We build and run robot loading cells for machine tools and are paid by the finished part, so repairs and stopped cells cost us money. We need a pneumatic two-jaw parallel gripper as our standard for medium workpieces.

1. Quantity and price: 600 a year, at a purchase price of 700 euros or less.
2. Work: hold a 4.4 kg workpiece by friction. Total grip 880 N at 6 bar, gripping from outside or inside. Travel 23.5 mm a jaw, in 0.15 s.
3. Fingers reach up to 100 mm from the body. Each jaw must carry 1,600 N along the approach axis. It must also carry 100 N·m tilting in the plane of travel, and as much twisting about the approach axis.
4. The grip position repeats within 0.05 mm.
5. Air: 3.5 to 8 bar, filtered, from our valve. It comes through G1/8 fittings, or straight from the adapter through two holes 56 mm apart, 16 mm in front of centre.
6. Our adapters have four screws on 82 x 46 mm: M8 into the gripper, or M6 put in from the finger side. Two 12 mm centring sleeves sit on one diagonal. Some cells hold the gripper from the side, by two M8 screws 82 mm apart.
7. Our fingers have three M6 screws 17 mm apart, with 10 mm sleeves.
8. Room: 180 mm along the travel at any opening, 75 mm deep, 135 mm high. Mass 2.8 kg or less.
9. Two of our 8 mm inductive switches must each report any chosen opening, set with a hand tool.
10. Surroundings: 5 to 90 °C, IP40.
11. Our fitters must be able to grease it in place and renew every seal at the bench with ordinary hand tools.
12. The maker is a machining shop. There is no money for moulds or casting patterns. One fitter assembles, with hand tools and an arbor press.

## Design

**What the workpiece and the fingers ask for**

At 880 N each finger presses with 440 N. With a friction coefficient of 0.1 the pair holds 2 x 440 x 0.1 = 88 N, twice the 43 N weight of 4.4 kg. The guides have the harder job, at 1,600 N and 100 N·m a jaw. The drive's worst case is one finger blocked at 8 bar, because the force then no longer balances between the jaws.

**Two long jaws that pass each other**

Two short jaws could sit end to end in one guide. In a 100 mm body each would be 50 mm long, with 26.5 mm left in the guide when open. On a 3.6 mm wide bearing strip, 100 N·m would press with 6 x 100,000 / (3.6 x 26.5²) = 237 MPa.

So I lay two rails side by side, each 125 mm long. That is more than the housing's 100 mm plus the stroke, so the guide is full at every opening. The same moment now gives 17 MPa. The axial load acts at the finger, up to 49 mm off the guide's middle, so it gives 4.4 MPa plus 13 MPa from tilting, again about 17 MPa. Twisting presses the necks on the walls, at about 4 MPa, and the jaws on each other.

Rolling guides would run more easily, but they add hardened rails and bought carriages. The price decides for plain ground guides. It also decides that both jaws are the same piece, one turned half round.

**One piston and a wedge**

Two pistons along the travel, tied by racks and a pinion, would fit the room. They need two bores of at least 31 mm, two sets of seals and the gearing. One upright piston with a wedge needs fewer pieces and couples the jaws directly.

The wedge's keys lie 33.1° from the piston axis, so 36 mm of piston stroke gives 23.5 mm a jaw. A stroke of 32 mm would save 8 mm of height, but I estimate its grip at 860 to 900 N, which can fall 20 N short. With a ratio of 0.5 the stroke would be 47 mm. Jaw and cylinder would each grow by 11 mm, and the height would pass 150 mm. At 45° the same bore and efficiency would give only about 650 N.

Closing is the weaker direction, because the rod takes area. A 56 mm bore and a 12 mm rod give 2,350 mm² x 0.6 MPa = 1,410 N. Without friction that is 1,410 / 0.653 = 2,160 N at the jaws, so 880 N needs an efficiency of 41%. A 50 mm bore would give about 760 N.

**Keys that cross**

The wedge is a 32 mm disc, 10 mm high, with two flats and a slanted key on each. The flats bear on the jaws' recess floors and stop the offset keys from twisting it. When closed, 8.5 mm of key height is still in the jaws. Each key then carries 705 / sin 33.1° = 1,290 N on 10.1 x 3.0 mm, or 43 MPa. Both pieces are case-hardened 16MnCr5, ground where they slide.

**When one finger is blocked**

I estimate that this puts 1.3 kN sideways on the wedge near the open end, at 8 bar. The wedge's middle is then 51 mm below the middle of the rod bush, so the rod sees 66 N·m. On a 169 mm³ section modulus that is 390 MPa. The rod is therefore 42CrMo4 in one piece with the piston, solid and induction hardened where the bush holds it near the open end.

The guide ring, 14.7 mm above the bush's middle, takes 4.5 kN, or 20 MPa. The bronze bush takes 5.8 kN, or about 45 MPa. Both can be replaced, and they keep the steel off the housing's bores.

**A light housing, cut from solid**

The housing weighs about 1.24 kg in 7075-T6. In steel it would weigh 3.5 kg, more than the whole gripper may. A casting would save chips but needs a pattern, which the brief rules out. At 600 a year I mill it from a sawn block and hard anodise it, which gives the guides and the cylinder a hard surface.

The cylinder wall is 4 mm front and rear, and 3.5 mm behind the label. Below the cover's seal it is thinnest beside the air drillings, with 2.8 mm at the cover's seat: 0.8 x 57 / (2 x 2.8) = 8.1 MPa. The cover carries 2.0 kN at 8 bar. Its four M5 screws at 6 N·m clamp with about 6 kN each.

The jaws are milled from flat bar, hardened, straightened and ground. Each pair is ground to suit its housing, with 0.03 mm of play across both.

**Air inside the walls**

Each G1/8 port meets an upright 4.5 mm drilling. One opens at the cylinder floor and the other at the cover, through 1.5 mm high windows that the piston seal never touches. The drillings go on into the cover, to plugged M5 holes for air from the adapter. Low stops on the piston leave a 1 mm gap, so air reaches its face from either end. There are no cables inside and no outside pipes.

**Switch points that can be moved**

Each jaw's tail holds a steel cam, which is the nut of an M4 screw. A 2 mm hex key moves it to any opening. A spring presses the screw's head on a cross pin, and that friction keeps the setting. A slit bracket on each end face clamps the switch.

**Order of assembly, and of repair**

The rod seal and the bush go into the housing. The wedge is closed between the two fitted-out jaws, and the three slide into the channel together. A one-piece wedge and rod could not enter that way, so the wedge has only a short M8 stud. With the jaws held closed, a pocket in the channel's roof sets the stud in line with the bush. The piston is then screwed on from above with a 6 mm hex key, at 20 N·m. Cover, plugs, cams, brackets and label follow.

For repair, the cover and piston come out with hex keys, which frees the piston seal, guide ring and cover seals. Apart from the two cam screws, the screws, plugs, pins and seals are bought to standard sizes.

**Check against the brief**

- Price: not costed. Plain guides, one piston, two like jaws and no casting tools serve it.
- Grip of 880 N: to be tested. I estimate 970 to 1,010 N closing, depending on lubrication and finger length. The lower figure is 860 x 36 / 32 = 968 N, a tenth more than asked. The 4.4 kg payload rests on it.
- Travel of 23.5 mm: met, set by the piston's stops.
- Stroke time of 0.15 s: to be tested. I estimate 0.11 to 0.14 s at 6 bar without the check valve. The valve slows the air, so the stroke has to be timed with it fitted.
- Jaw loads: to be tested. Guide pressures are about 17 MPa at most for each load alone. The whole path from finger to housing is to be proof loaded.
- Repeat within 0.05 mm: to be tested.
- Air, adapter and finger connections: met. The air holes are 56 mm apart and 16 mm in front of centre, the adapter's screws on 82 x 46 mm, the side screws 82 mm apart and the fingers' 17 mm. For direct air the adapter must carry the seals, because the cover has no seats for them and lies 0.2 mm below the mounting face. The G1/8 ports are then closed with two plugs, which come in the box. Running at 3.5 bar: to be tested.
- Room: met along the travel and in height, open in depth. The jaws span 148.5 mm at either end of the stroke, and 161.5 mm with both cams set to report open. Height is 129 mm. Depth is 64 mm, which leaves 75 - 64 = 11 mm for air fittings and hoses. Usual G1/8 ones stand out further, so shorter ones must be found or the air taken from the adapter.
- Mass: to be weighed. The pieces add up to about 2.7 kg, which is the design figure. That leaves 0.1 kg, and the check valve in the air lines isn't counted.
- Switching at any opening: to be tested. The cams can be set over the whole travel, but the jaw's steel top passes under the switch only 1.2 mm below the cam's nose. A switch that reacts at 0.5 + 1.2 = 1.7 mm could stay on, so the buyer must state its range. The bracket has no depth stop, so the switch is set on a 0.5 mm feeler.
- 5 to 90 °C: to be tested. Aluminium shrinks more than steel, but at 5 °C the jaw play loses only 0.005 mm. At 90 °C it gains about 0.02 mm. POM is softer there, so the guide ring's 20 MPa with one finger blocked has to be tried hot.
- IP40: missed as drawn. The ways for the cams are 1.6 mm high at the end faces, so a 1 mm wire enters. With the jaws closed they overlap the wedge's recesses by 30.3 - 25 = 5.3 mm, and the wire gets in there. The ways must end short of the recesses, with cams and switches moved outwards to suit, and then be tested with the wire. Elsewhere the jaw's top leaves 0.3 mm under the channel's roof. At full opening the round end of the cam's slot also meets a corner of the wedge's pocket. Their radii less the distance between centres give 2.5 + 6.5 - 8.4 = 0.6 mm, or about 0.8 mm across the pocket's bevelled edge.
- Greasing in place: met, through an M5 port at the front and one at the rear. An adapter on the rear face must leave that port free.
- Every seal with hand tools: to be tested. The rod seal lies under the pressed bush, which can stay in. With the jaws out, the seal is picked out from below, through the 12.3 mm hole under its seat. The new one goes in folded, about three cords or 3 x 2 = 6 mm wide; it has to be tried whether the hole's edge cuts it.
- Making and assembly: no made piece needs a mould or pattern. Bush, dowel and cam pins suit an arbor press, the rest hand tools. Whether one fitter manages alone is to be tried.

The grip is lost when the air is vented, and the workpiece can fall on someone. So a double piloted check valve comes in the box, and its price counts towards the 700 euros. It goes into the two air lines close to the gripper, or just ahead of the adapter for direct air, and holds the air in. It has a hand vent for each line, which fitters open before they undo anything. The vents release the grip, so the workpiece is taken out first. Its holding time has to be tested.

Two more weak spots stay open. The guides have no wipers; if the buyer expects chips at the jaws, wipers must be added. Worn jaws are replaced as a pair ground to their housing, so the buyer has to be asked whether a cell can spare its gripper for that.

**What the model still lacks**

The model that follows doesn't show the check valve, which sits in the air lines, or the two plugs for the G1/8 ports. It still has the long cam ways that miss IP40. The test of its holding time holds up the gripper's release, because someone could be hurt.

design.py (build123d, millimetres) builds the pieces and their assembly, and ends with product, the parts list, where each made piece names the folder of its shop programs. Its other words: bodies: what moves as one, the first standing still; joins: how the copies of a body hold; joints: a tree, each at 0 in the pose drawn; flexible: thin and springy; stops: copies that meet at the end of a range; loops: pins that close a linkage; couples: gears, screws, belts and cables; springs: their two ends; order: each copy with the way it comes from, and how far; show: about six seconds of the product at work; stands: false if it is held, hung or bolted down; mounted: what a wall, door or bench holds; along: threaded on before the wire is fixed; yearly: how many are made in a year; spec: the ratings, loads, sizes and flows of such a product; lead: screwed in along its way; drives: what moves each axis; tools: tool points with their payload. Part 1 of 2:

FILE: design.py
"""Pneumatic two-jaw parallel gripper, size 100: a piston drives two overlapping base jaws through a wedge hook."""
import math

from build123d import *


# Drive
JAW_STROKE = 23.5
PISTON_STROKE = 36  # with the 56 bore, 173 cm3 of air a double stroke
RATIO = JAW_STROKE / PISTON_STROKE
KEY_ANGLE = math.degrees(math.atan(RATIO))
OPENING = 12.7
BORE, ROD_BORE = 56, 12
BAR_RATED, BAR_MOST, STROKE_SECONDS = 6, 8, 0.15
GRIP_NEWTONS, AXIAL_NEWTONS, PAYLOAD_KG = 880, 1600, 4.4  # both jaws together; on each jaw; workpiece
FINGER_LENGTH, JAW_MOMENT = 100, 100  # longest finger, from the housing; N m on each jaw, about y or z

# Holes: thread -> (pitch, tap drill)
G18 = 9.728  # G1/8 to ISO 228
TAPS = {2.5: (0.45, 2.05), 3: (0.5, 2.5), 4: (0.7, 3.3), 5: (0.8, 4.2), 6: (1, 5), 8: (1.25, 6.8), G18: (0.907, 8.8)}
DRILL_POINT, REAM_STOCK = 140, 0.2
MOUTH, SMALL_MOUTH, GREASE_MOUTH = 0.3, 0.1, 0.5  # lead-ins of holes and seats
EDGE = 0.3  # broken edges

# Housing
WIDTH, DEPTH, TOP, BOTTOM = 100, 64, 129, 5
CORNER, BEVEL = 1, 6.5
FACET, FACET_ANGLE = BEVEL + EDGE, 30  # a steeper cut breaks each bevel's upper edge
RELIEF, RELIEF_TOP = 0.4, 43.8  # the guide walls, but for their top 3 mm, stand back from the side mounting face
SLOT_WIDTH, SLOT_FLOOR = 65, 118
LEAD_ANGLE = 15  # lead-ins that a seal passes, and those of the bush
BORE_FLOOR = 64
# The cover's seat is wider than the piston seal, which so passes window A untouched and meets only the ramp below it
COVER_SEAT_D, COVER_SEAT_DEPTH, COVER_SEAT_LEAD = 57, 5.5, 1.5
RAMP_TOP = SLOT_FLOOR - COVER_SEAT_DEPTH
RAMP_FOOT = RAMP_TOP - (COVER_SEAT_D - BORE) / 2 / math.tan(math.radians(LEAD_ANGLE))
ROOF = 46.8
WEDGE_POCKET, WEDGE_POCKET_R, WEDGE_POCKET_TOP = (32.4, 20), 6.5, 48.3  # it sets the wedge under the rod when the jaws are closed
LIP_D, LIP_THICK, GLAND_D, GLAND_DEPTH, GLAND_MOUTH = 12.3, 1, 15.5, 2.7, 0.4  # open seat of O-ring 12 x 2, which the bush closes
GLAND_Z = WEDGE_POCKET_TOP + LIP_THICK
BUSH_Z = GLAND_Z + GLAND_DEPTH
NOSE_WAY_WIDTH, NOSE_WAY_LENGTH, NOSE_WAY_TOP = 8, 25, 48.1  # room for the cams' noses
MOUNT_X, MOUNT_Y = 41, 23
MOUNTS = [(sx * MOUNT_X, sy * MOUNT_Y) for sx, sy in ((-1, -1), (1, -1), (1, 1), (-1, 1))]
SEATED_MOUNTS = MOUNTS[::2]
MOUNT_THREAD, MOUNT_THREAD_DEPTH = 8, 19
SLEEVE_D, SLEEVE_DEPTH = 12, 3  # 12 H7 seat of a centring sleeve
HEAD_BORE_D = 12  # for M6 x 130 socket screws from the finger side; the bores scallop the bevels
HEAD_BORE_DEPTH = 11  # they end short of the guide grooves
SIDE_Z, SIDE_HOLE_D, SIDE_BORE_D, SIDE_BORE_DEPTH = 85, 9, 15, 13.5  # M8 socket screws
SIDE_HOLES = [(-MOUNT_X, SIDE_Z), (MOUNT_X, SIDE_Z)]
PORT_X, PORT_Z, PORT_THREAD_DEPTH, PORT_DEPTH = 28, 96, 9, 12
PORTS = [(-PORT_X, PORT_Z), (PORT_X, PORT_Z)]  # B closes, A opens
DUCT_Y, DUCT_D = -18.5, 4.5
DUCTS = [(x, DUCT_Y) for x, _ in PORTS]
DUCT_ENDS = [BORE_FLOOR, PORT_Z]  # each passes its window at full diameter
DUCT_SEAT_D, DUCT_SEAT_DEPTH = 7, 0.75  # O-ring 5 x 1
WINDOW_D, WINDOW_HEIGHT, WINDOW_SHORT = 22, 1.5, 1  # from each duct into the bore; WINDOW_SHORT: of the duct's axis
WINDOW_Z = [BORE_FLOOR, RAMP_TOP]  # level with the gap at each of the piston's stops
WINDOW_REACH = 1 - (WINDOW_D / 2 + WINDOW_SHORT) / math.hypot(PORT_X, DUCT_Y)
WINDOWS = [(x * WINDOW_REACH, y * WINDOW_REACH, z) for (x, y), z in zip(DUCTS, WINDOW_Z)]
KIT_HOLES, KIT_THREAD, KIT_DEPTH = [(22, 49.5), (32, 49.5)], 3, 6  # for a position sensor's mounting kit
PLUG_THREAD, PLUG_LENGTH, PLUG_SUNK, PLUG_THREAD_DEPTH = 5, 5, 0.8, 7
LABEL_SIZE, LABEL_Z, LABEL_POCKET, LABEL_THICK, LABEL_GAP = (44, 11.5), 78, 0.5, 0.3, 0.25

# Cover
COVER_GAP, COVER_THICK, COVER_CORNER = 0.2, 10.8, 0.4
COVER_WIDTH = SLOT_WIDTH - 2 * COVER_GAP
SPIGOT_D, SPIGOT_HEIGHT, SPIGOT_LEAD = COVER_SEAT_D - 0.1, 4.5, 0.3
SPIGOT_GROOVE_D, SPIGOT_GROOVE_WIDTH, SPIGOT_GROOVE_Z = 54.6, 2, -2.4  # O-ring 54 x 1.5
COVER_SCREWS = [(sx * 20, sy * 27.5) for sx, sy in ((-1, -1), (1, -1), (1, 1), (-1, 1))]
COVER_THREAD, COVER_SCREW_LENGTH, COVER_THREAD_DEPTH, COVER_HOLE_D = 5, 14, 10.5, 5.5
HEAD_POCKET_WIDTH, HEAD_SEAT = 10, 5.4
BASE_PORTS = [(x, y) for y in (-16, 11) for x, _ in PORTS]  # plugged; the front two are the hose-free ports
BASE_PORT_DEPTH, COVER_DUCT_DEPTH = 9, 3.6  # the ducts go on into the cover and meet the hose-free ports
DOWEL_AT, DOWEL_D, DOWEL_LENGTH, DOWEL_SUNK = (27, 21), 3, 10, 5  # the cover goes on one way round only
DOWEL_HOLE_D, DOWEL_HOLE_DEPTH = 3.2, 6

# Jaw: the front one at mid-stroke, with its pad toward +x and its inner face on y = 0
JAW_LENGTH, JAW_TOP, JAW_UNDER = 125, 46.5, 0.7
NECK, RIB = 13, 17  # how far each stands from the middle plane
RIB_Z = (19.5, 35.5)
FLANGE_TOP = 4.8
# Play a side. Anodising takes 0.015 off the guide's, and each pair is ground to suit its housing: 0.03 across both jaws.
GUIDE_PLAY, INNER_PLAY, RIB_CLEAR = 0.025, 0.005, 0.3
JAW_END_CHAMFER, JAW_EDGE, ROOT_R = 0.8, 0.4, 0.5  # ROOT_R: inside corners of the hardened pieces
UNDERCUT_WIDTH = 3  # grinding reliefs, ROOT_R deep, beside rib, flange and the wedge's keys; as wide as a stiff cutter
PAD_START = 11
FINGER_HOLES, FINGER_THREAD, FINGER_THREAD_DEPTH = [(20 + 17 * i, -8) for i in range(3)], 6, 13
FINGER_SEAT_D, FINGER_SEAT_DEPTH = 10, 3  # 10 H7 seat of a centring sleeve
LAND_RELIEF, LAND_RELIEF_Z = 0.3, (18, 33)
TONGUE_Z, TONGUE_HEIGHT, TONGUE_LENGTH, TONGUE_CLEAR = (23, 29), 2, 30, 0.25
END_HOLES, END_THREAD, END_DEPTH = [(-6.5, 38), (-6.5, 31)], 3, 6  # for a position sensor's cam
RECESS_DEPTH, RECESS_CLEAR, RECESS_R = 6.2, 0.8, 5.5
KEYWAY_WIDTH, KEYWAY_DEPTH = 8, 10.1
# A groove in the rib faces the grease port over the whole stroke, and a hole leads from it into the keyway
GREASE_GROOVE_D, GREASE_GROOVE_DEPTH, GREASE_HOLE_D = 3, 1.2, 2.5
SHEET_X, SHEET_WIDTH, SHEET_R, SHEET_THICK, SHEET_SUNK, SHEET_GAP = (-40, 10), 13, 6, 0.8, 0.6, 0.25
SHEET_SEAT, SHEET_INSET = JAW_UNDER + SHEET_SUNK, 0.3

# Wedge
WEDGE_D, WEDGE_HEIGHT, WEDGE_LOWEST = 32, 10, 2
FLAT_PLAY, KEY_PLAY, KEY_TIP_CLEAR, WEDGE_EDGE = 0.04, 0.05, 0.3, 0.5
STUD_THREAD, STUD_LENGTH, STUD_CHAMFER = 8, 15, 0.9
STUD_RELIEF, STUD_NECK_D = 2, 6.4  # the thread's relief lies beyond the pilot, inside the rod
PILOT_BORE, PILOT_PLAY, PILOT_LENGTH, PILOT_BORE_DEPTH = 8.2, 0.03, 4, 4.5  # the rod's plain bore lines the thread up, then centres the wedge

# Piston with its rod. When one finger is blocked, the wedge's side force bends the rod, which is ground, and hardened where it is solid,
# and goes into the bush and the guide ring; no steel touches the housing's bores
PISTON_D, PISTON_THICK, PISTON_EDGE, PISTON_LAND = 55.6, 11.5, 0.4, 1.2
BOSS_D, RING_D, BOSS_HEIGHT = 28, 48, 1  # the stops below and above, which leave a gap for the air
DISH_D, DISH_DEPTH, DISH_R = 42, 7.5, 1
PISTON_GROOVE_D, PISTON_GROOVE_WIDTH = 51.3, 3  # X-ring 50.47 x 2.62, AS568-136
GUIDE_RING_THICK, GUIDE_RING_WIDTH, GUIDE_RING_GAP, GUIDE_RING_PLAY = 1.55, 4, 2, 0.06  # ISO 10766; anodising halves the play
GUIDE_GROOVE_D, GUIDE_GROOVE_WIDTH = BORE - GUIDE_RING_PLAY - 2 * GUIDE_RING_THICK, GUIDE_RING_WIDTH + 0.1
ROD_D, ROD_LEAD, ROD_ROOT_R, ROD_THREAD_DEPTH = ROD_BORE - 0.02, 1.2, 1, 17
ROD_LENGTH = BORE_FLOOR - WEDGE_LOWEST - WEDGE_HEIGHT
PISTON_TOP = ROD_LENGTH + PISTON_THICK + 2 * BOSS_HEIGHT
DISH_FLOOR = PISTON_TOP - DISH_DEPTH
PISTON_GROOVE_Z = ROD_LENGTH + BOSS_HEIGHT + PISTON_LAND + PISTON_GROOVE_WIDTH / 2
GUIDE_GROOVE_Z = PISTON_GROOVE_Z + PISTON_LAND + (PISTON_GROOVE_WIDTH + GUIDE_GROOVE_WIDTH) / 2
PISTON_GROOVES = [(PISTON_GROOVE_D, PISTON_GROOVE_WIDTH, PISTON_GROOVE_Z), (GUIDE_GROOVE_D, GUIDE_GROOVE_WIDTH, GUIDE_GROOVE_Z)]
SOCKET_AF, SOCKET_PLAY, SOCKET_DEPTH, SOCKET_PILOT_DEPTH, SOCKET_MOUTH = 6, 0.1, 5, 7, 0.7  # 6 mm hex key, ISO 2936

# Rod bush, pressed down to a shoulder on the clean side of the rod seal; its bore is H7 once it is in
BUSH_SEAT_D, BUSH_TIGHT, BUSH_LENGTH, BUSH_LEAD, BUSH_MOUTH = 18, 0.04, 11.5, 0.8, 0.4

# Switch cam: a nut on its screw, in a keyhole slot in the jaw's tail. Either cam can be set to any opening.
SWITCH_POINTS = (0, JAW_STROKE)  # the opening at which each is under its switch; the user moves one to the workpiece's size
CAM_Y, CAM_Z = -6, 35
KEYHOLE_D, KEYHOLE_NECK, CAM_PLAY = 7.6, 5, 0.1
KEYHOLE_DEPTH, KEYHOLE_SLOT = 42, 35.5  # from the jaw's end
CAM_LENGTH, CAM_BACK, NOSE_TOP = 15, 11.3, 12.7  # the two heights are over its axis
NOSE_LENGTH, CAM_WAIST_R = 3.5, 2.2
CAM_THREAD, CAM_THREAD_LENGTH, CAM_BORE_D = 4, 8, 4.5
# The screw's head lies at the keyhole's floor. A spring in it presses it on a cross pin, and that friction keeps the setting
CAM_SCREW_LENGTH, CAM_SCREW_NECK, CAM_SCREW_RELIEF, CAM_SCREW_TIP = 33.5, 3, 2, 0.45
CAM_HEAD_X, CAM_HEAD_LENGTH, CAM_HEAD_FLOOR, CAM_HEAD_BORE = -28, 6.5, 1.5, 5.4
CAM_SOCKET_AF, CAM_SOCKET_PLAY, CAM_SOCKET_DEPTH, CAM_SOCKET_PILOT_DEPTH = 2, 0.05, 2.5, 3.5  # 2 mm hex key, ISO 2936
PIN_D, PIN_LENGTH, PIN_WALL, PIN_TIGHT, PIN_BELOW, PIN_SUNK = 2, 16, 0.4, 0.04, 3.1, 0.4  # spring pin, ISO 8752; PIN_BELOW: the screw's axis
PIN_AT = (CAM_HEAD_X - PIN_D / 2, CAM_Z - PIN_BELOW)
SPRING_D, SPRING_WIRE, SPRING_COILS, SPRING_FREE = 5, 0.7, 4, 8.5
SPRING_FITTED = KEYHOLE_DEPTH - JAW_LENGTH / 2 - CAM_HEAD_X - CAM_HEAD_FLOOR

# Sensor bracket: its origin lies on the housing's end face, level with its underside and in line with the sensor
BRACKET_THICK, BRACKET_Y, BRACKET_HEIGHT, BRACKET_R, BRACKET_EDGE = 12, (-9.5, 10.5), 16, 0.8, 0.4
BRACKET_AT_Y, BRACKET_AT_Z = 4.5, 52  # on the right end; the left one is turned half round
SENSOR_D, SENSOR_X, SLIT = 8, 5.5, 1  # takes an 8 mm inductive switch, IEC 60947-5-2, which is clamped on a 0.5 feeler laid on the cam's nose
FIXING_SCREWS, CLAMP_SCREW = [(-6.2, 4.5), (-6.2, 11.5)], (7, BRACKET_HEIGHT / 2)
BRACKET_THREAD, BRACKET_HOLE_D, BRACKET_BORE_D, BRACKET_BORE_DEPTH = 2.5, 2.7, 4.8, 2.6
FIXING_LENGTH, FIXING_THREAD_DEPTH, CLAMP_LENGTH = 16, 8, 8

DOWN = (Align.CENTER, Align.CENTER, Align.MAX)
UP = (Align.CENTER, Align.CENTER, Align.MIN)


def point_length(d):
    """Height of a drill's point."""
    return d / 2 / math.tan(math.radians(DRILL_POINT / 2))


def drill_depth(thread, thread_depth):
    """A blind tap hole goes three pitches further than its thread."""
    return round(thread_depth + 3 * TAPS[thread][0], 1)


def lead_width(length):
    return length * math.tan(math.radians(LEAD_ANGLE))


def bored(d, depth, mouth=0.0):
    """A flat-bottomed hole, down from each active location."""
    Cylinder(d / 2, depth, align=DOWN, mode=Mode.SUBTRACT)
    if mouth:
        Cone(d / 2 - mouth, d / 2 + mouth, 2 * mouth, align=DOWN, mode=Mode.SUBTRACT)


def drilled(d, depth, mouth=0.0):
    """A hole that ends in the drill's point."""
    bored(d, depth, mouth)
    with Locations((0, 0, -depth)):
        Cone(0, d / 2, point_length(d), align=DOWN, mode=Mode.SUBTRACT)


def tapped(thread, thread_depth, depth=None, mouth=MOUTH):
    """A tapped hole, its thread plain at the major diameter."""
    drilled(TAPS[thread][1], depth or drill_depth(thread, thread_depth))
    bored(thread, thread_depth, mouth)


def front(y):
    """A face that looks toward -y; on it, places are (x, z)."""
    return Plane((0, y, 0), x_dir=(1, 0, 0), z_dir=(0, -1, 0))


def rear(y):
    """A face that looks toward +y; on it, places are (-x, z)."""
    return Plane((0, y, 0), x_dir=(-1, 0, 0), z_dir=(0, 1, 0))


def end(x):
    """An end face; on it, places are (y, z) at +x and (-y, z) at -x."""
    way = math.copysign(1, x)
    return Plane((x, 0, 0), x_dir=(0, way, 0), z_dir=(way, 0, 0))


def under(z):
    """A face that looks down; on it, places are (x, -y)."""
    return Plane((0, 0, z), x_dir=(1, 0, 0), z_dir=(0, 0, -1))


def span(x, y, z, mode=Mode.SUBTRACT):
    """A block between two values on each axis."""
    with Locations(tuple(sum(pair) / 2 for pair in (x, y, z))):
        Box(*(abs(b - a) for a, b in (x, y, z)), mode=mode)


GREASE_Z = sum(RIB_Z) / 2
FIXING_HOLES = [(BRACKET_AT_Y + y, BRACKET_AT_Z + z) for y, z in FIXING_SCREWS]


def make_housing():
    w, d = WIDTH / 2, DEPTH / 2
    wall = d - RELIEF
    with BuildPart() as housing:
        with BuildSketch(Plane.YZ):
            Polygon((BEVEL - wall, BOTTOM), (wall - BEVEL, BOTTOM), (d, BOTTOM + BEVEL + RELIEF), (d, TOP),
                    (-d, TOP), (-d, BOTTOM + BEVEL + RELIEF), align=None)
        extrude(amount=w, both=True)
        ends = [e for e in housing.edges() if abs(e.center().X) > w - 0.01]
        chamfer([e for e in ends if BOTTOM + 0.01 < e.center().Z < TOP - 0.01], CORNER)
        span((-SLOT_WIDTH / 2, SLOT_WIDTH / 2), (-d, d), (SLOT_FLOOR, TOP))
        slot_edges = [e for e in housing.edges() if abs(e.center().Y) > d - 0.01 and abs(e.center().X) < SLOT_WIDTH / 2 + 0.01 and e.center().Z > SLOT_FLOOR - 0.01]
        chamfer(housing.edges().group_by(Axis.Z)[-1] + slot_edges, EDGE)
        with BuildSketch(Plane.YZ):
            Polygon((wall - FACET * math.tan(math.radians(FACET_ANGLE)), BOTTOM), (d, BOTTOM), (d, RELIEF_TOP + RELIEF),
                    (wall, RELIEF_TOP), (wall, BOTTOM + FACET), align=None)
            mirror(about=Plane.YZ)
        extrude(amount=w, both=True, mode=Mode.SUBTRACT)

        # Jaw channel with its two guide grooves
        span((-w, w), (-NECK, NECK), (BOTTOM, ROOF))
        span((-w, w), (-RIB - RIB_CLEAR, RIB + RIB_CLEAR), RIB_Z)
        ends = housing.edges().group_by(Axis.X)
        chamfer([e for e in ends[0] + ends[-1] if abs(e.center().Y) < MOUNT_Y and BOTTOM + 1 < e.center().Z < ROOF + 1], MOUTH)
        with BuildSketch(Plane.XY.offset(ROOF)):
            RectangleRounded(*WEDGE_POCKET, WEDGE_POCKET_R)
        extrude(amount=WEDGE_POCKET_TOP - ROOF, mode=Mode.SUBTRACT)
        chamfer(housing.faces().sort_by_distance((w / 2, 0, ROOF))[0].inner_wires()[0].edges(), MOUTH)
        with BuildSketch(Plane.XY.offset(ROOF)):
            with Locations((-w, CAM_Y), (w, -CAM_Y)):
                SlotOverall(2 * NOSE_WAY_LENGTH, NOSE_WAY_WIDTH)
        extrude(amount=NOSE_WAY_TOP - ROOF, mode=Mode.SUBTRACT)

        # Cover seat, ramp and cylinder; below them the bush's seat, the rod seal's gland and its lip
        seat = COVER_SEAT_D / 2
        with BuildSketch(Plane.XZ):
            Polygon((0, BORE_FLOOR), (BORE / 2, BORE_FLOOR), (BORE / 2, RAMP_FOOT), (seat, RAMP_TOP), (seat, SLOT_FLOOR - COVER_SEAT_LEAD),
                    (seat + lead_width(COVER_SEAT_LEAD), SLOT_FLOOR), (0, SLOT_FLOOR), align=None)
        revolve(axis=Axis.Z, mode=Mode.SUBTRACT)
        with Locations((0, 0, BORE_FLOOR)):
            bored(BUSH_SEAT_D, BORE_FLOOR - BUSH_Z, MOUTH)
        with Locations((0, 0, BUSH_Z)):
            bored(GLAND_D, GLAND_DEPTH, GLAND_MOUTH)
        with Locations(under(WEDGE_POCKET_TOP)):
            bored(LIP_D, LIP_THICK, SMALL_MOUTH)

        # Air ways: port, upright duct, window into the bore
        with Locations(front(-d)), Locations(*PORTS):
            tapped(G18, PORT_THREAD_DEPTH, PORT_DEPTH)
        for (x, y), z in zip(DUCTS, DUCT_ENDS):
            with Locations((x, y, SLOT_FLOOR)):
                drilled(DUCT_D, SLOT_FLOOR - z)
                bored(DUCT_SEAT_D, DUCT_SEAT_DEPTH)
        with Locations(*WINDOWS):
            Cylinder(WINDOW_D / 2, WINDOW_HEIGHT, align=UP, mode=Mode.SUBTRACT)
        with Locations(Plane.XY.offset(SLOT_FLOOR)), Locations(*COVER_SCREWS):
            tapped(COVER_THREAD, COVER_THREAD_DEPTH)
        with Locations((*DOWEL_AT, SLOT_FLOOR)):
            bored(DOWEL_D, DOWEL_SUNK, MOUTH)
            drilled(DOWEL_D - REAM_STOCK, DOWEL_SUNK + 1)

        # Mounting from the base (M8) and from the finger side (M6 through)
        with Locations(Plane.XY.offset(TOP)):
            with Locations(*MOUNTS):
                tapped(MOUNT_THREAD, MOUNT_THREAD_DEPTH, TOP - BOTTOM)
            with Locations(*SEATED_MOUNTS):
                bored(SLEEVE_D, SLEEVE_DEPTH, MOUTH)
        with Locations(under(BOTTOM)), Locations(*MOUNTS):
            bored(HEAD_BORE_D, HEAD_BORE_DEPTH)

        # Mounting from the side
        with Locations(front(-d)), Locations(*SIDE_HOLES):
            bored(SIDE_HOLE_D, DEPTH)
            bored(SIDE_BORE_D, SIDE_BORE_DEPTH, MOUTH)
        with Locations(rear(d)), Locations(*SIDE_HOLES):
            bored(SLEEVE_D, SLEEVE_DEPTH, MOUTH)

        # Grease ports, sensor holes and label pocket
        with Locations(front(-wall), rear(wall)), Locations((0, GREASE_Z)):
            tapped(PLUG_THREAD, PLUG_THREAD_DEPTH, wall - RIB, GREASE_MOUTH)
        with Locations(front(-d)), Locations(*KIT_HOLES):
            tapped(KIT_THREAD, KIT_DEPTH, mouth=SMALL_MOUTH)
        with Locations(end(-w), end(w)), Locations(*FIXING_HOLES):
            tapped(BRACKET_THREAD, FIXING_THREAD_DEPTH)
        with BuildSketch(front(-d)):
            with Locations((0, LABEL_Z)):
                SlotOverall(*LABEL_SIZE)
        extrude(amount=-LABEL_POCKET, mode=Mode.SUBTRACT)
    return housing.part


def make_cover():
    """Its underside is z = 0."""
    with BuildPart() as cover:
        with BuildSketch() as plate:
            Rectangle(COVER_WIDTH, DEPTH)
            chamfer(plate.vertices(), COVER_CORNER)
        extrude(amount=COVER_THICK)
        chamfer(cover.edges().group_by(Axis.Z)[0], EDGE)
        with BuildSketch(Plane.XY.offset(HEAD_SEAT)):
            with Locations(*[(x, y + math.copysign(HEAD_POCKET_WIDTH / 2, y)) for x, y in COVER_SCREWS]):
                SlotCenterToCenter(HEAD_POCKET_WIDTH, HEAD_POCKET_WIDTH, rotation=90)
        extrude(amount=COVER_THICK, mode=Mode.SUBTRACT)
        chamfer(cover.edges().group_by(Axis.Z)[-1], EDGE)

        # Spigot with its seal groove
        Cylinder(SPIGOT_D / 2, SPIGOT_HEIGHT, align=DOWN)
        chamfer(cover.edges().group_by(Axis.Z)[0], SPIGOT_LEAD)
        with BuildSketch(Plane.XY.offset(SPIGOT_GROOVE_Z)):
            Circle(COVER_SEAT_D / 2)
            Circle(SPIGOT_GROOVE_D / 2, mode=Mode.SUBTRACT)
        extrude(amount=SPIGOT_GROOVE_WIDTH / 2, both=True, mode=Mode.SUBTRACT)

        with Locations(Plane.XY.offset(HEAD_SEAT)), Locations(*COVER_SCREWS):
            bored(COVER_HOLE_D, HEAD_SEAT)
        with Locations(Plane.XY.offset(COVER_THICK)), Locations(*BASE_PORTS):
            tapped(PLUG_THREAD, PLUG_THREAD_DEPTH, BASE_PORT_DEPTH, SMALL_MOUTH)
        with Locations(under(0)):
            with Locations(*[(x, -y) for x, y in DUCTS]):
                drilled(DUCT_D, COVER_DUCT_DEPTH)
            with Locations((DOWEL_AT[0], -DOWEL_AT[1])):
                drilled(DOWEL_HOLE_D, DOWEL_HOLE_DEPTH, MOUTH)
    return cover.part


def make_piston():
    """The rod's end is z = 0."""
    rod, boss, ring, dish, rim = (d / 2 for d in (ROD_D, BOSS_D, RING_D, DISH_D, PISTON_D))
    low, high = ROD_LENGTH + BOSS_HEIGHT, PISTON_TOP - BOSS_HEIGHT
    with BuildPart() as piston:
        with BuildSketch(Plane.XZ) as half:
            Polygon((0, 0), (rod - lead_width(ROD_LEAD), 0), (rod, ROD_LEAD), (rod, ROD_LENGTH), (boss - BOSS_HEIGHT, ROD_LENGTH),
                    (boss, low), (rim, low), (rim, high), (ring, high), (ring - BOSS_HEIGHT, PISTON_TOP), (dish, PISTON_TOP),
                    (dish, DISH_FLOOR), (0, DISH_FLOOR), align=None)
            chamfer(half.vertices().group_by(Axis.X)[-1], PISTON_EDGE)
            for corner, radius in (((rod, ROD_LENGTH), ROD_ROOT_R), ((dish, DISH_FLOOR), DISH_R)):
                fillet(half.vertices().sort_by_distance((*corner, 0))[0], radius)
            for d, width, z in PISTON_GROOVES:
                with Locations((d / 2, z)):
                    Rectangle(rim - d / 2, width, align=(Align.MIN, Align.CENTER), mode=Mode.SUBTRACT)
        revolve(axis=Axis.Z)
        with Locations(under(0)):
            tapped(STUD_THREAD, ROD_THREAD_DEPTH, mouth=0)
            bored(PILOT_BORE, PILOT_BORE_DEPTH, ROOT_R)
        with Locations((0, 0, DISH_FLOOR)):
            drilled(SOCKET_AF, SOCKET_PILOT_DEPTH, SOCKET_MOUTH)
        with BuildSketch(Plane.XY.offset(DISH_FLOOR)):
            RegularPolygon((SOCKET_AF + SOCKET_PLAY) / 2, 6, major_radius=False)
        extrude(amount=-SOCKET_DEPTH, mode=Mode.SUBTRACT)
    return piston.part


def make_rod_bush():
    """Both ends are alike."""
    with BuildPart() as bush:
        with BuildSketch(Plane.XZ) as half:
            bore, outside = ROD_BORE / 2, (BUSH_SEAT_D + BUSH_TIGHT) / 2
            nose = outside - lead_width(BUSH_LEAD)
            Polygon((bore, 0), (nose, 0), (outside, BUSH_LEAD), (outside, BUSH_LENGTH - BUSH_LEAD), (nose, BUSH_LENGTH), (bore, BUSH_LENGTH), align=None)
            chamfer(half.vertices().group_by(Axis.X)[0], BUSH_MOUTH)
        revolve(axis=Axis.Z)
    return bush.part


WEDGE_FLAT = RECESS_DEPTH - FLAT_PLAY
KEY_TIP = KEYWAY_DEPTH - KEY_TIP_CLEAR
KEY_WIDTH = KEYWAY_WIDTH - KEY_PLAY
PILOT_D = PILOT_BORE - PILOT_PLAY


def make_wedge():
    """Its underside is z = 0. The front key leans toward +x, the rear key toward -x."""
    r, stud, pilot = WEDGE_D / 2, STUD_THREAD / 2, PILOT_D / 2
    neck, tip = WEDGE_HEIGHT + PILOT_LENGTH + STUD_RELIEF / 2, WEDGE_HEIGHT + STUD_LENGTH
    with BuildPart() as wedge:
        with BuildSketch(Plane.XZ) as half:
            Polygon((0, 0), (r, 0), (r, WEDGE_HEIGHT), (pilot, WEDGE_HEIGHT), (pilot, neck), (stud, neck),
                    (stud, tip - STUD_CHAMFER), (stud - STUD_CHAMFER, tip), (0, tip), align=None)
            chamfer(half.vertices().group_by(Axis.X)[-1].sort_by(Axis.Y)[-1], WEDGE_EDGE)
            fillet(half.vertices().sort_by_distance((pilot, WEDGE_HEIGHT, 0))[0], ROOT_R)
            with Locations(((STUD_NECK_D + STUD_RELIEF) / 2, neck)):
                Circle(STUD_RELIEF / 2, mode=Mode.SUBTRACT)
        revolve(axis=Axis.Z)
        for face in (front(-WEDGE_FLAT), rear(WEDGE_FLAT)):
            with BuildSketch(face):
                with Locations((0, WEDGE_HEIGHT / 2)):
                    Rectangle(WEDGE_D, WEDGE_D)
                    Rectangle(KEY_WIDTH, 2 * WEDGE_D, rotation=-KEY_ANGLE, mode=Mode.SUBTRACT)
            extrude(amount=r, mode=Mode.SUBTRACT)
            along_key = Location(face) * Pos(0, WEDGE_HEIGHT / 2, -ROOT_R) * Rot(0, 0, -KEY_ANGLE) * Rot(90, 0, 0)
            with BuildSketch(along_key):
                with GridLocations(KEY_WIDTH + UNDERCUT_WIDTH, 0, 2, 1):
                    RectangleRounded(UNDERCUT_WIDTH, 4 * ROOT_R, ROOT_R, align=(Align.CENTER, Align.MIN))
                with Locations((0, KEY_TIP - WEDGE_FLAT + ROOT_R)), GridLocations(KEY_WIDTH, 0, 2, 1):
                    RegularPolygon(MOUTH, 4)
            extrude(amount=r, both=True, mode=Mode.SUBTRACT)
        for side in (-1, 1):
            span((-r, r), (side * KEY_TIP, side * r), (0, WEDGE_HEIGHT))
    return wedge.part


JAW_ROOTS = [(FLANGE_TOP, 1), (RIB_Z[1] - GUIDE_PLAY, 1), (RIB_Z[0] + GUIDE_PLAY, -1)]  # height, and whether the corner opens up or down
KEYWAY_CENTRE = (0, WEDGE_LOWEST + (WEDGE_HEIGHT + PISTON_STROKE) / 2)
GREASE_HOLE = (KEYWAY_CENTRE[0] + (GREASE_Z - KEYWAY_CENTRE[1]) * RATIO, GREASE_Z)


def recess_outline():
    """The room that wedge and rod sweep in a jaw, as (x, z), anticlockwise from the finger side."""
    half, rod = WEDGE_D / 2 + RECESS_CLEAR, ROD_BORE / 2 + RECESS_CLEAR
    shift, low, high = JAW_STROKE / 2, WEDGE_LOWEST, WEDGE_LOWEST + WEDGE_HEIGHT
    return [(half - shift - low * RATIO, 0), (half + shift, low + PISTON_STROKE), (half + shift, JAW_TOP),
            (-rod - shift, JAW_TOP), (-rod - shift, high + (half - rod) / RATIO), (-half - shift, high), (-half - shift, 0)]


def sheet_outline(inset, gap=0.0):
    """The cover sheet or its recess: straight along the jaw's inner face, with two round outer corners."""
    with BuildSketch() as outline:
        with Locations((sum(SHEET_X) / 2, -inset)):
            Rectangle(SHEET_X[1] - SHEET_X[0] + 2 * gap, SHEET_WIDTH - inset + gap, align=(Align.CENTER, Align.MAX))
        fillet(outline.vertices().group_by(Axis.Y)[0], SHEET_R + gap)
    return outline.sketch


def level_edges(builder, y):
    """The edges that lie wholly at one depth."""
    return [e for e in builder.edges() if all(abs(v.Y - y) < 0.01 for v in e.vertices())]


def make_jaw():
    h, inner, neck = JAW_LENGTH / 2, -INNER_PLAY, GUIDE_PLAY - NECK
    rib_low, rib_high = RIB_Z[0] + GUIDE_PLAY, RIB_Z[1] - GUIDE_PLAY
    with BuildPart() as jaw:
        with BuildSketch(Plane.YZ):
            Polygon((inner, 0), (inner, JAW_TOP), (neck, JAW_TOP), (neck, rib_high), (-RIB, rib_high), (-RIB, rib_low),
                    (neck, rib_low), (neck, FLANGE_TOP), (-RIB, FLANGE_TOP), (-RIB, 0), align=None)
        extrude(amount=h, both=True)
        span((-h, PAD_START), (-RIB, 0), (0, JAW_UNDER))
        ends = jaw.edges().group_by(Axis.X)
        chamfer([e for e in ends[0] + ends[-1] if e.center().Y < inner - 0.01], JAW_END_CHAMFER)
        with BuildSketch(Plane.YZ):
            with Locations(*[(-RIB, z) for z in (rib_high, rib_low, FLANGE_TOP)], (neck, JAW_TOP)):
                RegularPolygon(JAW_EDGE, 4)
            for z, way in JAW_ROOTS:
                with Locations((neck + ROOT_R, z + way * UNDERCUT_WIDTH / 2)):
                    RectangleRounded(4 * ROOT_R, UNDERCUT_WIDTH, ROOT_R, align=(Align.MAX, Align.CENTER))
        extrude(amount=h, both=True, mode=Mode.SUBTRACT)

        # Inner face: two lands, with a tongue at the tail and a groove for the other jaw's tongue at the pad end
        span((-h, h), (-LAND_RELIEF, 0), LAND_RELIEF_Z)
        span((-h, TONGUE_LENGTH - h), (-LAND_RELIEF, TONGUE_HEIGHT), TONGUE_Z, Mode.ADD)
        fillet([e for e in level_edges(jaw, -LAND_RELIEF) if 1 - h < e.center().X < 0 and TONGUE_Z[0] - 1 < e.center().Z < TONGUE_Z[1] + 1], ROOT_R)
        with BuildSketch(Plane.YZ):
            with Locations((0, sum(TONGUE_Z) / 2)):
                RectangleRounded(2 * (TONGUE_HEIGHT + TONGUE_CLEAR), TONGUE_Z[1] - TONGUE_Z[0] + 2 * TONGUE_CLEAR, ROOT_R)
        extrude(amount=h, mode=Mode.SUBTRACT)

        # Slanted recess for the wedge, and the keyway that its key drives
        with BuildSketch(front(0)) as recess:
            corners = recess_outline()
            Polygon(*corners, align=None)
            fillet([recess.vertices().sort_by_distance((*corners[i], 0))[0] for i in (1, 5)], RECESS_R)
        extrude(amount=RECESS_DEPTH, mode=Mode.SUBTRACT)
        fillet([e for e in level_edges(jaw, -RECESS_DEPTH) if 1 < e.center().Z < JAW_TOP - 1], ROOT_R)
        with BuildSketch(Pos(KEYWAY_CENTRE[0], 0, KEYWAY_CENTRE[1]) * Rot(0, KEY_ANGLE, 0)):
            RectangleRounded(KEYWAY_WIDTH, 2 * KEYWAY_DEPTH, ROOT_R)
            with Locations((0, -RECESS_DEPTH)), GridLocations(KEYWAY_WIDTH, 0, 2, 1):
                RegularPolygon(MOUTH, 4)
        extrude(amount=JAW_TOP, both=True, mode=Mode.SUBTRACT)
        extrude(sheet_outline(0, SHEET_GAP), amount=SHEET_SEAT, dir=(0, 0, 1), mode=Mode.SUBTRACT)

        with Locations(under(0)), Locations(*[(x, -y) for x, y in FINGER_HOLES]):
            tapped(FINGER_THREAD, FINGER_THREAD_DEPTH, mouth=0)
            bored(FINGER_SEAT_D, FINGER_SEAT_DEPTH, MOUTH)
        seats = [e for e in jaw.edges().filter_by(GeomType.CIRCLE) if abs(e.radius - FINGER_SEAT_D / 2) < 0.01]
        fillet([e for e in seats if abs(e.arc_center.Z - FINGER_SEAT_DEPTH) < 0.01], ROOT_R)
        with Locations(end(h)), Locations(*END_HOLES):
            tapped(END_THREAD, END_DEPTH)

        # Grease way from the rib to the keyway
        groove_axis = Axis((0, GREASE_GROOVE_DEPTH - GREASE_GROOVE_D / 2 - RIB, GREASE_Z), (1, 0, 0))
        with BuildSketch(front(groove_axis.position.Y)):
            with Locations((0, GREASE_Z)):
                SlotCenterToCenter(JAW_STROKE, GREASE_GROOVE_D)
                Rectangle(JAW_LENGTH, GREASE_GROOVE_D, align=(Align.CENTER, Align.MAX), mode=Mode.SUBTRACT)
        revolve(axis=groove_axis, mode=Mode.SUBTRACT)
        with Locations(front(-RIB)), Locations(GREASE_HOLE):
            bored(GREASE_HOLE_D, RIB - KEYWAY_DEPTH)

        # Keyhole slot for the switch cam, and the hole for its screw's pin
        with Locations(end(-h)), Locations((-CAM_Y, CAM_Z)):
            bored(KEYHOLE_D, KEYHOLE_DEPTH, MOUTH)
        with Locations(front(-RIB)), Locations(PIN_AT):
            bored(PIN_D, RIB, MOUTH)
        with BuildSketch(Plane.XY.offset(CAM_Z)):
            with Locations((-h, CAM_Y)):
                SlotOverall(2 * KEYHOLE_SLOT, KEYHOLE_NECK)
        extrude(amount=JAW_TOP - CAM_Z, mode=Mode.SUBTRACT)
    return jaw.part


def make_cover_sheet():
    with BuildPart() as sheet:
        extrude(sheet_outline(SHEET_INSET), amount=SHEET_THICK, dir=(0, 0, 1))
    return sheet.part


CAM_D, CAM_WEB = KEYHOLE_D - CAM_PLAY, KEYHOLE_NECK - 2 * CAM_PLAY
# A round waist at 45 degrees joins barrel and web, clear of the keyhole's edges
WAIST_CENTRE, WAIST_LOW = ((CAM_D / 2 + reach) * math.sqrt(0.5) for reach in (CAM_WAIST_R, 0))
WAIST_HIGH = WAIST_CENTRE + math.sqrt(CAM_WAIST_R ** 2 - (WAIST_CENTRE - CAM_WEB / 2) ** 2)


def make_switch_cam():
    """It lies along x, from its tail at 0 to its nose."""
    with BuildPart() as cam:
        with BuildSketch(Plane.YZ):
            with BuildLine():
                web = CAM_WEB / 2
                ThreePointArc((-WAIST_LOW, WAIST_LOW), (0, -CAM_D / 2), (WAIST_LOW, WAIST_LOW))
                RadiusArc((WAIST_LOW, WAIST_LOW), (web, WAIST_HIGH), CAM_WAIST_R)
                Polyline((web, WAIST_HIGH), (web, NOSE_TOP), (-web, NOSE_TOP), (-web, WAIST_HIGH))
                RadiusArc((-web, WAIST_HIGH), (-WAIST_LOW, WAIST_LOW), CAM_WAIST_R)
            make_face()
        extrude(amount=CAM_LENGTH)
        span((0, CAM_LENGTH - NOSE_LENGTH), (-CAM_D, CAM_D), (CAM_BACK, NOSE_TOP))
        ends = cam.edges().group_by(Axis.X)
        chamfer(ends[0] + ends[-1], EDGE)
        with Locations(end(CAM_LENGTH)):
            bored(CAM_BORE_D, CAM_LENGTH - CAM_THREAD_LENGTH, MOUTH)
        with Locations(Plane.ZY):
            bored(CAM_THREAD, CAM_LENGTH, MOUTH)
    return cam.part


def make_cam_screw():
    """The face that bears on the pin is z = 0; the thread points to -z, and its tip has the hex socket."""
    head, thread, neck = CAM_D / 2, CAM_THREAD / 2, CAM_SCREW_NECK / 2
    with BuildPart() as screw:
        with BuildSketch(Plane.XZ) as half:
            Polygon((0, -CAM_SCREW_LENGTH), (thread - CAM_SCREW_TIP, -CAM_SCREW_LENGTH), (thread, CAM_SCREW_TIP - CAM_SCREW_LENGTH),
                    (thread, -CAM_SCREW_RELIEF), (neck, -CAM_SCREW_RELIEF), (neck, 0), (head, 0), (head, CAM_HEAD_LENGTH), (0, CAM_HEAD_LENGTH), align=None)
            chamfer(half.vertices().group_by(Axis.X)[-1], EDGE)
        revolve(axis=Axis.Z)
        with Locations((0, 0, CAM_HEAD_LENGTH)):
            bored(CAM_HEAD_BORE, CAM_HEAD_LENGTH - CAM_HEAD_FLOOR)
        with Locations(under(-CAM_SCREW_LENGTH)):
            drilled(CAM_SOCKET_AF, CAM_SOCKET_PILOT_DEPTH, MOUTH)
        with BuildSketch(Plane.XY.offset(-CAM_SCREW_LENGTH)):
            RegularPolygon((CAM_SOCKET_AF + CAM_SOCKET_PLAY) / 2, 6, major_radius=False)
        extrude(amount=CAM_SOCKET_DEPTH, mode=Mode.SUBTRACT)
    return screw.part


def make_cam_spring():
    with BuildPart() as spring:
        with BuildSketch():
            Circle(SPRING_D / 2)
            Circle(SPRING_D / 2 - SPRING_WIRE, mode=Mode.SUBTRACT)
        extrude(amount=SPRING_FITTED)
    return spring.part


def make_sensor_bracket():
    with BuildPart() as bracket:
        with BuildSketch(Plane.YZ):
            with Locations((sum(BRACKET_Y) / 2, BRACKET_HEIGHT / 2)):
                RectangleRounded(BRACKET_Y[1] - BRACKET_Y[0], BRACKET_HEIGHT, BRACKET_R)
        extrude(amount=BRACKET_THICK)
        faces = bracket.edges().group_by(Axis.X)
        chamfer(faces[0] + faces[-1], BRACKET_EDGE)
        with Locations((SENSOR_X, 0, BRACKET_HEIGHT)):
            bored(SENSOR_D, BRACKET_HEIGHT, SMALL_MOUTH)
        span((SENSOR_X - SLIT / 2, SENSOR_X + SLIT / 2), (0, BRACKET_Y[1]), (0, BRACKET_HEIGHT))
        with Locations(end(BRACKET_THICK)):
            with Locations(*FIXING_SCREWS):
                bored(BRACKET_HOLE_D, BRACKET_THICK)
            with Locations(CLAMP_SCREW):
                bored(BRACKET_THREAD, BRACKET_THICK)
                bored(BRACKET_HOLE_D, BRACKET_THICK - SENSOR_X)
            with Locations(*FIXING_SCREWS, CLAMP_SCREW):
                bored(BRACKET_BORE_D, BRACKET_BORE_DEPTH)
    return bracket.part


def make_label():
    with BuildPart() as label:
        with BuildSketch():
            SlotOverall(*(size - 2 * LABEL_GAP for size in LABEL_SIZE))
        extrude(amount=LABEL_THICK)
    return label.part


# Bought parts
CAP_HEADS = {2.5: (4.5, 2), 5: (8.5, 4)}  # ISO 4762: head diameter, hex key
PLUG_KEY = 2.5
PISTON_SEAL, ROD_SEAL, COVER_SEAL, DUCT_SEAL = (50.47, 2.62), (12, 2), (54, 1.5), (5, 1)  # bore, cord


def make_cap_screw(d, length):
    head, key = CAP_HEADS[d]
    with BuildPart() as screw:
        Cylinder(head / 2, d, align=UP)
        chamfer(screw.edges().group_by(Axis.Z)[-1], 0.08 * d)
        Cylinder(d / 2, length, align=DOWN)
        chamfer(screw.edges().group_by(Axis.Z)[0], 0.12 * d)
        with BuildSketch(Plane.XY.offset(d)):
            RegularPolygon(key / 2, 6, major_radius=False)
        extrude(amount=-0.55 * d, mode=Mode.SUBTRACT)
    return screw.part


def make_plug():
    with BuildPart() as plug:
        Cylinder(PLUG_THREAD / 2, PLUG_LENGTH, align=DOWN)
        chamfer(plug.edges().group_by(Axis.Z)[0], 0.12 * PLUG_THREAD)
        with BuildSketch():
            RegularPolygon(PLUG_KEY / 2, 6, major_radius=False)
        extrude(amount=-0.4 * PLUG_LENGTH, mode=Mode.SUBTRACT)
    return plug.part


def make_o_ring(bore, cord):
    with BuildPart() as ring:
        Torus((bore + cord) / 2, cord / 2)
    return ring.part


def make_piston_seal():
    """An X-ring, stretched onto its groove."""
    cord = PISTON_SEAL[1]
    with BuildPart() as ring:
        with BuildSketch(Plane.XZ):
            with Locations(((PISTON_GROOVE_D + cord) / 2, 0)):
                RectangleRounded(cord, cord, cord / 5)
                with PolarLocations(0.7 * cord, 4):
                    Circle(0.3 * cord, mode=Mode.SUBTRACT)
        revolve(axis=Axis.Z)
    return ring.part


def make_guide_ring():
    """Split, so that it springs into its groove and lets the air by."""
    with BuildPart() as ring:
        with BuildSketch():
            Circle(GUIDE_GROOVE_D / 2 + GUIDE_RING_THICK)
            Circle(GUIDE_GROOVE_D / 2, mode=Mode.SUBTRACT)
            Rectangle(GUIDE_RING_GAP, BORE, align=(Align.CENTER, Align.MIN), mode=Mode.SUBTRACT)
        extrude(amount=GUIDE_RING_WIDTH / 2, both=True)
    return ring.part


def make_dowel():
    with BuildPart() as dowel:
        Cylinder(DOWEL_D / 2, DOWEL_LENGTH, align=UP)
        chamfer(dowel.edges().filter_by(GeomType.CIRCLE), EDGE)
    return dowel.part


def make_spring_pin():
    with BuildPart() as pin:
        with BuildSketch():
            Circle((PIN_D + PIN_TIGHT) / 2)
            Circle(PIN_D / 2 - PIN_WALL, mode=Mode.SUBTRACT)
            Rectangle(PIN_WALL / 2, PIN_D, align=(Align.CENTER, Align.MAX), mode=Mode.SUBTRACT)
        extrude(amount=-PIN_LENGTH)
    return pin.part

# Where the moving pieces stand
JAW_SHIFT = OPENING - JAW_STROKE / 2
DOWN_STROKE = OPENING / RATIO
WEDGE_Z = WEDGE_LOWEST + PISTON_STROKE - DOWN_STROKE
PISTON_Z = WEDGE_Z + WEDGE_HEIGHT
CAM_TAILS = [JAW_STROKE / 2 - opening - WIDTH / 2 - SENSOR_X + CAM_LENGTH - NOSE_LENGTH / 2 for opening in SWITCH_POINTS]  # along the jaw

if __name__ == "__main__":
    jaw, sheet, cam, spring, bracket, plug = make_jaw(), make_cover_sheet(), make_switch_cam(), make_cam_spring(), make_sensor_bracket(), make_plug()
    cover_screw, cam_screw = make_cap_screw(COVER_THREAD, COVER_SCREW_LENGTH), make_cam_screw()
    fixing_screw, clamp_screw = make_cap_screw(BRACKET_THREAD, FIXING_LENGTH), make_cap_screw(BRACKET_THREAD, CLAMP_LENGTH)
    duct_seal, pin = make_o_ring(*DUCT_SEAL), make_spring_pin()
    half_turn, outward = Rot(0, 0, 180), Rot(0, 90, 0)
    jaws = [Pos(JAW_SHIFT, 0, 0), half_turn * Pos(JAW_SHIFT, 0, 0)]
    keyholes = [place * Pos(0, CAM_Y, CAM_Z) for place in jaws]
    brackets = [turn * Pos(WIDTH / 2, BRACKET_AT_Y, BRACKET_AT_Z) for turn in (half_turn, Rot(0, 0, 0))]
    head_seat = BRACKET_THICK - BRACKET_BORE_DEPTH
    plug_face = DEPTH / 2 - RELIEF - PLUG_SUNK
    assembly = Compound(children=[
        Location((0, 0, 0)) * make_housing(),  # Housing-1
        Location((0, 0, SLOT_FLOOR)) * make_cover(),  # Cover-1
        Location((0, 0, PISTON_Z)) * make_piston(),  # Piston-1
        Location((0, 0, BUSH_Z)) * make_rod_bush(),  # Rod bush-1
        Location((0, 0, PISTON_Z + GUIDE_GROOVE_Z)) * make_guide_ring(),  # Guide ring-1
        Location((0, 0, WEDGE_Z)) * make_wedge(),  # Wedge-1
        *[place * jaw for place in jaws],  # Jaw
        *[place * Pos(0, 0, SHEET_SEAT - SHEET_THICK) * sheet for place in jaws],  # Cover sheet
        *[place * Pos(x, 0, 0) * half_turn * cam for place, x in zip(keyholes, CAM_TAILS)],  # Switch cam
        *[place * Pos(CAM_HEAD_X + CAM_HEAD_FLOOR, 0, 0) * outward * spring for place in keyholes],  # Cam spring
        *[place * Pos(CAM_HEAD_X, 0, 0) * outward * cam_screw for place in keyholes],  # Cam screw
        *[place * Location(front(PIN_SUNK - RIB)) * Pos(*PIN_AT) * pin for place in jaws],  # Cam pin
        *[place * bracket for place in brackets],  # Sensor bracket
        *[place * Pos(head_seat, y, z) * outward * fixing_screw for place in brackets for y, z in FIXING_SCREWS],  # Bracket screw
        *[place * Pos(head_seat, *CLAMP_SCREW) * outward * clamp_screw for place in brackets],  # Clamp screw
        *[Pos(x, y, SLOT_FLOOR + HEAD_SEAT) * cover_screw for x, y in COVER_SCREWS],  # Cover screw
        Location((*DOWEL_AT, SLOT_FLOOR - DOWEL_SUNK)) * make_dowel(),  # Cover dowel-1
        *[Pos(x, y, SLOT_FLOOR + COVER_THICK - PLUG_SUNK) * plug for x, y in BASE_PORTS],  # Port plug
        *[Location(face) * Pos(0, GREASE_Z) * plug for face in (front(-plug_face), rear(plug_face))],  # Grease plug
        Location((0, 0, PISTON_Z + PISTON_GROOVE_Z)) * make_piston_seal(),  # Piston seal-1
        Location((0, 0, GLAND_Z + ROD_SEAL[1] / 2)) * make_o_ring(*ROD_SEAL),  # Rod seal-1
        Location((0, 0, SLOT_FLOOR + SPIGOT_GROOVE_Z)) * make_o_ring(*COVER_SEAL),  # Cover seal-1
        *[Pos(x, y, SLOT_FLOOR - DUCT_SEAT_DEPTH / 2) * duct_seal for x, y in DUCTS],  # Duct seal
        Location(front(LABEL_POCKET - DEPTH / 2)) * Pos(0, LABEL_Z) * make_label(),  # Label-1
    ])

PISTON_AREA = math.pi * BORE ** 2 / 4
ANODISED = "#8a7f60 anodised aluminium"
CLOSED, OPEN = -DOWN_STROKE, PISTON_STROKE - DOWN_STROKE
KEY_Y, KEY_Z = (RECESS_DEPTH + KEYWAY_DEPTH) / 2, WEDGE_Z + WEDGE_HEIGHT / 2
SPRING_X = [JAW_SHIFT + CAM_HEAD_X + CAM_HEAD_FLOOR + along for along in (0, SPRING_FITTED)]
CAM_FEED = TAPS[CAM_THREAD][0] / 360  # mm a degree
PAD_X, PAD_Y = FINGER_HOLES[1]
JAWS = [("front jaw", 1, 1), ("rear jaw", 2, -1)]  # body, copy number, the way it opens along x
LOCKED = [("Port plug", 4, "Cover-1"), ("Grease plug", 2, "Housing-1"), ("Cover screw", 4, "Housing-1"), ("Bracket screw", 4, "Housing-1")]
PUSH_RATED, PUSH_MOST = (round(PISTON_AREA * bar / 10) for bar in (BAR_RATED, BAR_MOST))
# On each jaw: the axial load at its pad, and the two moments as a force at a finger's length; newtons, way, place
JAW_LOADS = [(AXIAL_NEWTONS, (0, 0, -1), (JAW_SHIFT + PAD_X, PAD_Y, 0)),
             (1000 * JAW_MOMENT / FINGER_LENGTH, (1, 0, 0), (JAW_SHIFT + PAD_X, PAD_Y, BOTTOM - FINGER_LENGTH)),
             (1000 * JAW_MOMENT / FINGER_LENGTH, (0, -1, 0), (FINGER_LENGTH, PAD_Y, 0))]


def thread(male, d, start, stop):
    return [{"male": male, "d": d, "pitch": TAPS[d][0], "from": start, "to": stop}]


def cam_joints(body, n, way):
    """A cam's setting. Its screw draws it in as far as the pin, past the closed position, and runs it out past the open one until it comes off."""
    line, tail = {"on": body, "axis": [way, 0, 0]}, CAM_TAILS[n - 1]
    travel = [CAM_HEAD_X - CAM_SCREW_LENGTH - tail, CAM_HEAD_X - PIN_D - tail]
    return [{"name": f"cam screw {n}", "type": "hinge", "moves": f"cam screw {n}", **line, "at": [way * SPRING_X[0], way * CAM_Y, CAM_Z],
             "range": [-mm / CAM_FEED for mm in travel[::-1]], "holds_by": [f"Cam pin-{n}", f"Cam screw-{n}"]},
            {"name": f"switch cam {n}", "type": "slide", "moves": f"switch cam {n}", **line,
             "at": [way * (JAW_SHIFT + tail - CAM_THREAD_LENGTH / 2), way * CAM_Y, CAM_Z], "range": travel, "comes_out": True}]


def jaw_steps(n, way):
    """A jaw is fitted out on the bench. The cam's screw is held in against its spring while the pin is driven."""
    return [{"put": [f"Jaw-{n}"]},
            {"put": [f"Cover sheet-{n}"], "from": [0, 0, -1], "travel": 10},
            *[{"put": [f"{piece}-{n}"], "from": [-way, 0, 0], "travel": 50} for piece in ("Cam spring", "Cam screw")],
            {"put": [f"Cam pin-{n}"], "from": [0, -way, 0], "travel": 20}]


def o_ring(size):
    return {"bought": "ORING {}x{}".format(*size), "material": "rubber NBR", "finish": "black rubber"}


# Supply: air at 3.5 to 8 bar from a 5/2 valve outside, which also serves the stop circuit. Port A feeds the cover side and opens,
# port B feeds the rod side and closes. The gripper holds no electrics; its two proximity switches are accessories.
product = {
    "name": "Pneumatic two-jaw parallel gripper, size 100",
    "yearly": 600,
    "pieces": {
        "Housing": {"folder": "housing", "material": "aluminium 7075-T6", "finish": ANODISED},
        "Cover": {"folder": "cover", "material": "aluminium 7075-T6", "finish": ANODISED},
        "Piston": {"folder": "piston", "material": "alloy steel 42CrMo4", "finish": "nickel",
                   "threads": thread(False, STUD_THREAD, [0, 0, PILOT_BORE_DEPTH], [0, 0, ROD_THREAD_DEPTH])},
        "Rod bush": {"folder": "rod_bush", "material": "phosphor bronze", "finish": "bronze"},
        "Wedge": {"folder": "wedge", "material": "case-hardening steel 16MnCr5", "finish": "blackened steel",
                  "threads": thread(True, STUD_THREAD, [0, 0, WEDGE_HEIGHT + PILOT_LENGTH + STUD_RELIEF], [0, 0, WEDGE_HEIGHT + STUD_LENGTH])},
        "Jaw": {"folder": "jaw", "material": "case-hardening steel 16MnCr5", "finish": "blackened steel"},
        "Cover sheet": {"folder": "cover_sheet", "material": "stainless steel 304", "finish": "stainless steel"},
        "Switch cam": {"folder": "switch_cam", "material": "free-cutting steel 11SMnPb30", "finish": "blackened steel",
                       "threads": thread(False, CAM_THREAD, [0, 0, 0], [CAM_THREAD_LENGTH, 0, 0])},
        "Cam screw": {"folder": "cam_screw", "material": "free-cutting steel 11SMnPb30", "finish": "zinc steel",
                      "threads": thread(True, CAM_THREAD, [0, 0, -CAM_SCREW_RELIEF], [0, 0, -CAM_SCREW_LENGTH])},
        "Cam spring": {"folder": "cam_spring", "material": "stainless spring steel 301", "finish": "stainless steel"},
        "Sensor bracket": {"folder": "sensor_bracket", "material": "aluminium 7075-T6", "finish": "#303033 anodised aluminium"},
        "Label": {"folder": "label", "material": "PET", "finish": "#16306e plastic"},
        "Cover screw": {"bought": f"ISO4762 M{COVER_THREAD}x{COVER_SCREW_LENGTH}", "finish": "zinc steel"},
        "Cover dowel": {"bought": f"ISO2338 {DOWEL_D}x{DOWEL_LENGTH}"},
        "Cam pin": {"bought": f"slotted spring pin {PIN_D} x {PIN_LENGTH}, ISO 8752", "material": "spring steel", "finish": "blackened steel"},
        "Bracket screw": {"bought": f"ISO4762 M{BRACKET_THREAD}x{FIXING_LENGTH}", "finish": "zinc steel"},
        "Clamp screw": {"bought": f"ISO4762 M{BRACKET_THREAD}x{CLAMP_LENGTH}", "finish": "zinc steel"},
        "Port plug": {"bought": f"ISO4026 M{PLUG_THREAD}x{PLUG_LENGTH}", "finish": "zinc steel"},
        "Grease plug": {"bought": f"ISO4026 M{PLUG_THREAD}x{PLUG_LENGTH}", "finish": "zinc steel"},
        "Guide ring": {"bought": f"split piston guide ring {BORE} x {GUIDE_RING_THICK} x {GUIDE_RING_WIDTH}, POM", "material": "acetal (POM)",
                       "finish": "white plastic", "flexible": True},
        "Piston seal": {"bought": "X-ring seal {} x {}, NBR 70".format(*PISTON_SEAL), "material": "rubber NBR", "finish": "black rubber"},
        "Rod seal": o_ring(ROD_SEAL),
        "Cover seal": o_ring(COVER_SEAL),
        "Duct seal": o_ring(DUCT_SEAL),
    },
    "bodies": {
        "housing": ["Housing-1"],
        "piston": ["Piston-1", "Piston seal-1", "Guide ring-1", "Wedge-1"],
        **{body: [f"{piece}-{n}" for piece in ("Jaw", "Cover sheet", "Cam spring", "Cam pin")] for body, n, _ in JAWS},
        **{f"{piece.lower()} {n}": [f"{piece}-{n}"] for _, n, _ in JAWS for piece in ("Switch cam", "Cam screw")},
    },
    "joins": [
        ["Label-1", "Housing-1", "glue"],
        *[[f"Cover sheet-{n}", f"Jaw-{n}", "glue"] for _, n, _ in JAWS],  # with epoxy, on the recess's bare floor
        ["Rod bush-1", "Housing-1", "press"],
        ["Cover dowel-1", "Housing-1", "press"],
        *[[f"Cam pin-{n}", f"Jaw-{n}", "press"] for _, n, _ in JAWS],
        # Thread locker of medium strength, which a hex key undoes. It seals the plugs too. Cover screws 6 N m.
        # Piston 20 N m: its seat then stays shut to 40 N m of bending, and one finger blocked at 8 bar gives 17.
        ["Piston-1", "Wedge-1", "glue"],
        *[[f"{piece}-{n + 1}", tapped_in, "glue"] for piece, count, tapped_in in LOCKED for n in range(count)],
    ],
    "joints": [
        {"name": "piston", "type": "slide", "on": "housing", "moves": "piston", "at": [0, 0, BUSH_Z + BUSH_LENGTH / 2], "axis": [0, 0, -1], "range": [CLOSED, OPEN]},
        *[{"name": body, "type": "slide", "on": "housing", "moves": body, "at": [0, -way * (NECK + RIB) / 2, GREASE_Z], "axis": [way, 0, 0],
           "range": [-OPENING, JAW_STROKE - OPENING]} for body, _, way in JAWS],
        *[joint for body, n, way in JAWS for joint in cam_joints(body, n, way)],
    ],
    "couples": [{"follows": f"switch cam {n}", "drive": f"cam screw {n}", "ratio": -CAM_FEED, "between": [f"Switch cam-{n}", f"Cam screw-{n}"]} for _, n, _ in JAWS],
    "loops": [{"between": [body, "piston"], "type": "slot", "at": [0, -way * KEY_Y, KEY_Z], "axis": [0, 1, 0],
               "along": [way * JAW_STROKE, 0, PISTON_STROKE]} for body, _, way in JAWS],
    "stops": [{"joint": "piston", "at": CLOSED, "between": ["Piston-1", "Cover-1"]},
              {"joint": "piston", "at": OPEN, "between": ["Piston-1", "Housing-1"]}],
    "springs": [{"copy": f"Cam spring-{n}", "from": [f"cam screw {n}", [way * SPRING_X[0], way * CAM_Y, CAM_Z]],
                 "to": [body, [way * SPRING_X[1], way * CAM_Y, CAM_Z]]} for body, n, way in JAWS],
    "drives": [{"joint": "piston", "by": ["Housing-1", "Piston-1"], "rated": PUSH_RATED, "peak": PUSH_MOST, "speed": round(PISTON_STROKE / STROKE_SECONDS)}],
    "tools": [{"on": "Jaw-1", "at": [JAW_SHIFT + PAD_X, PAD_Y, 0], "payload_kg": PAYLOAD_KG}],
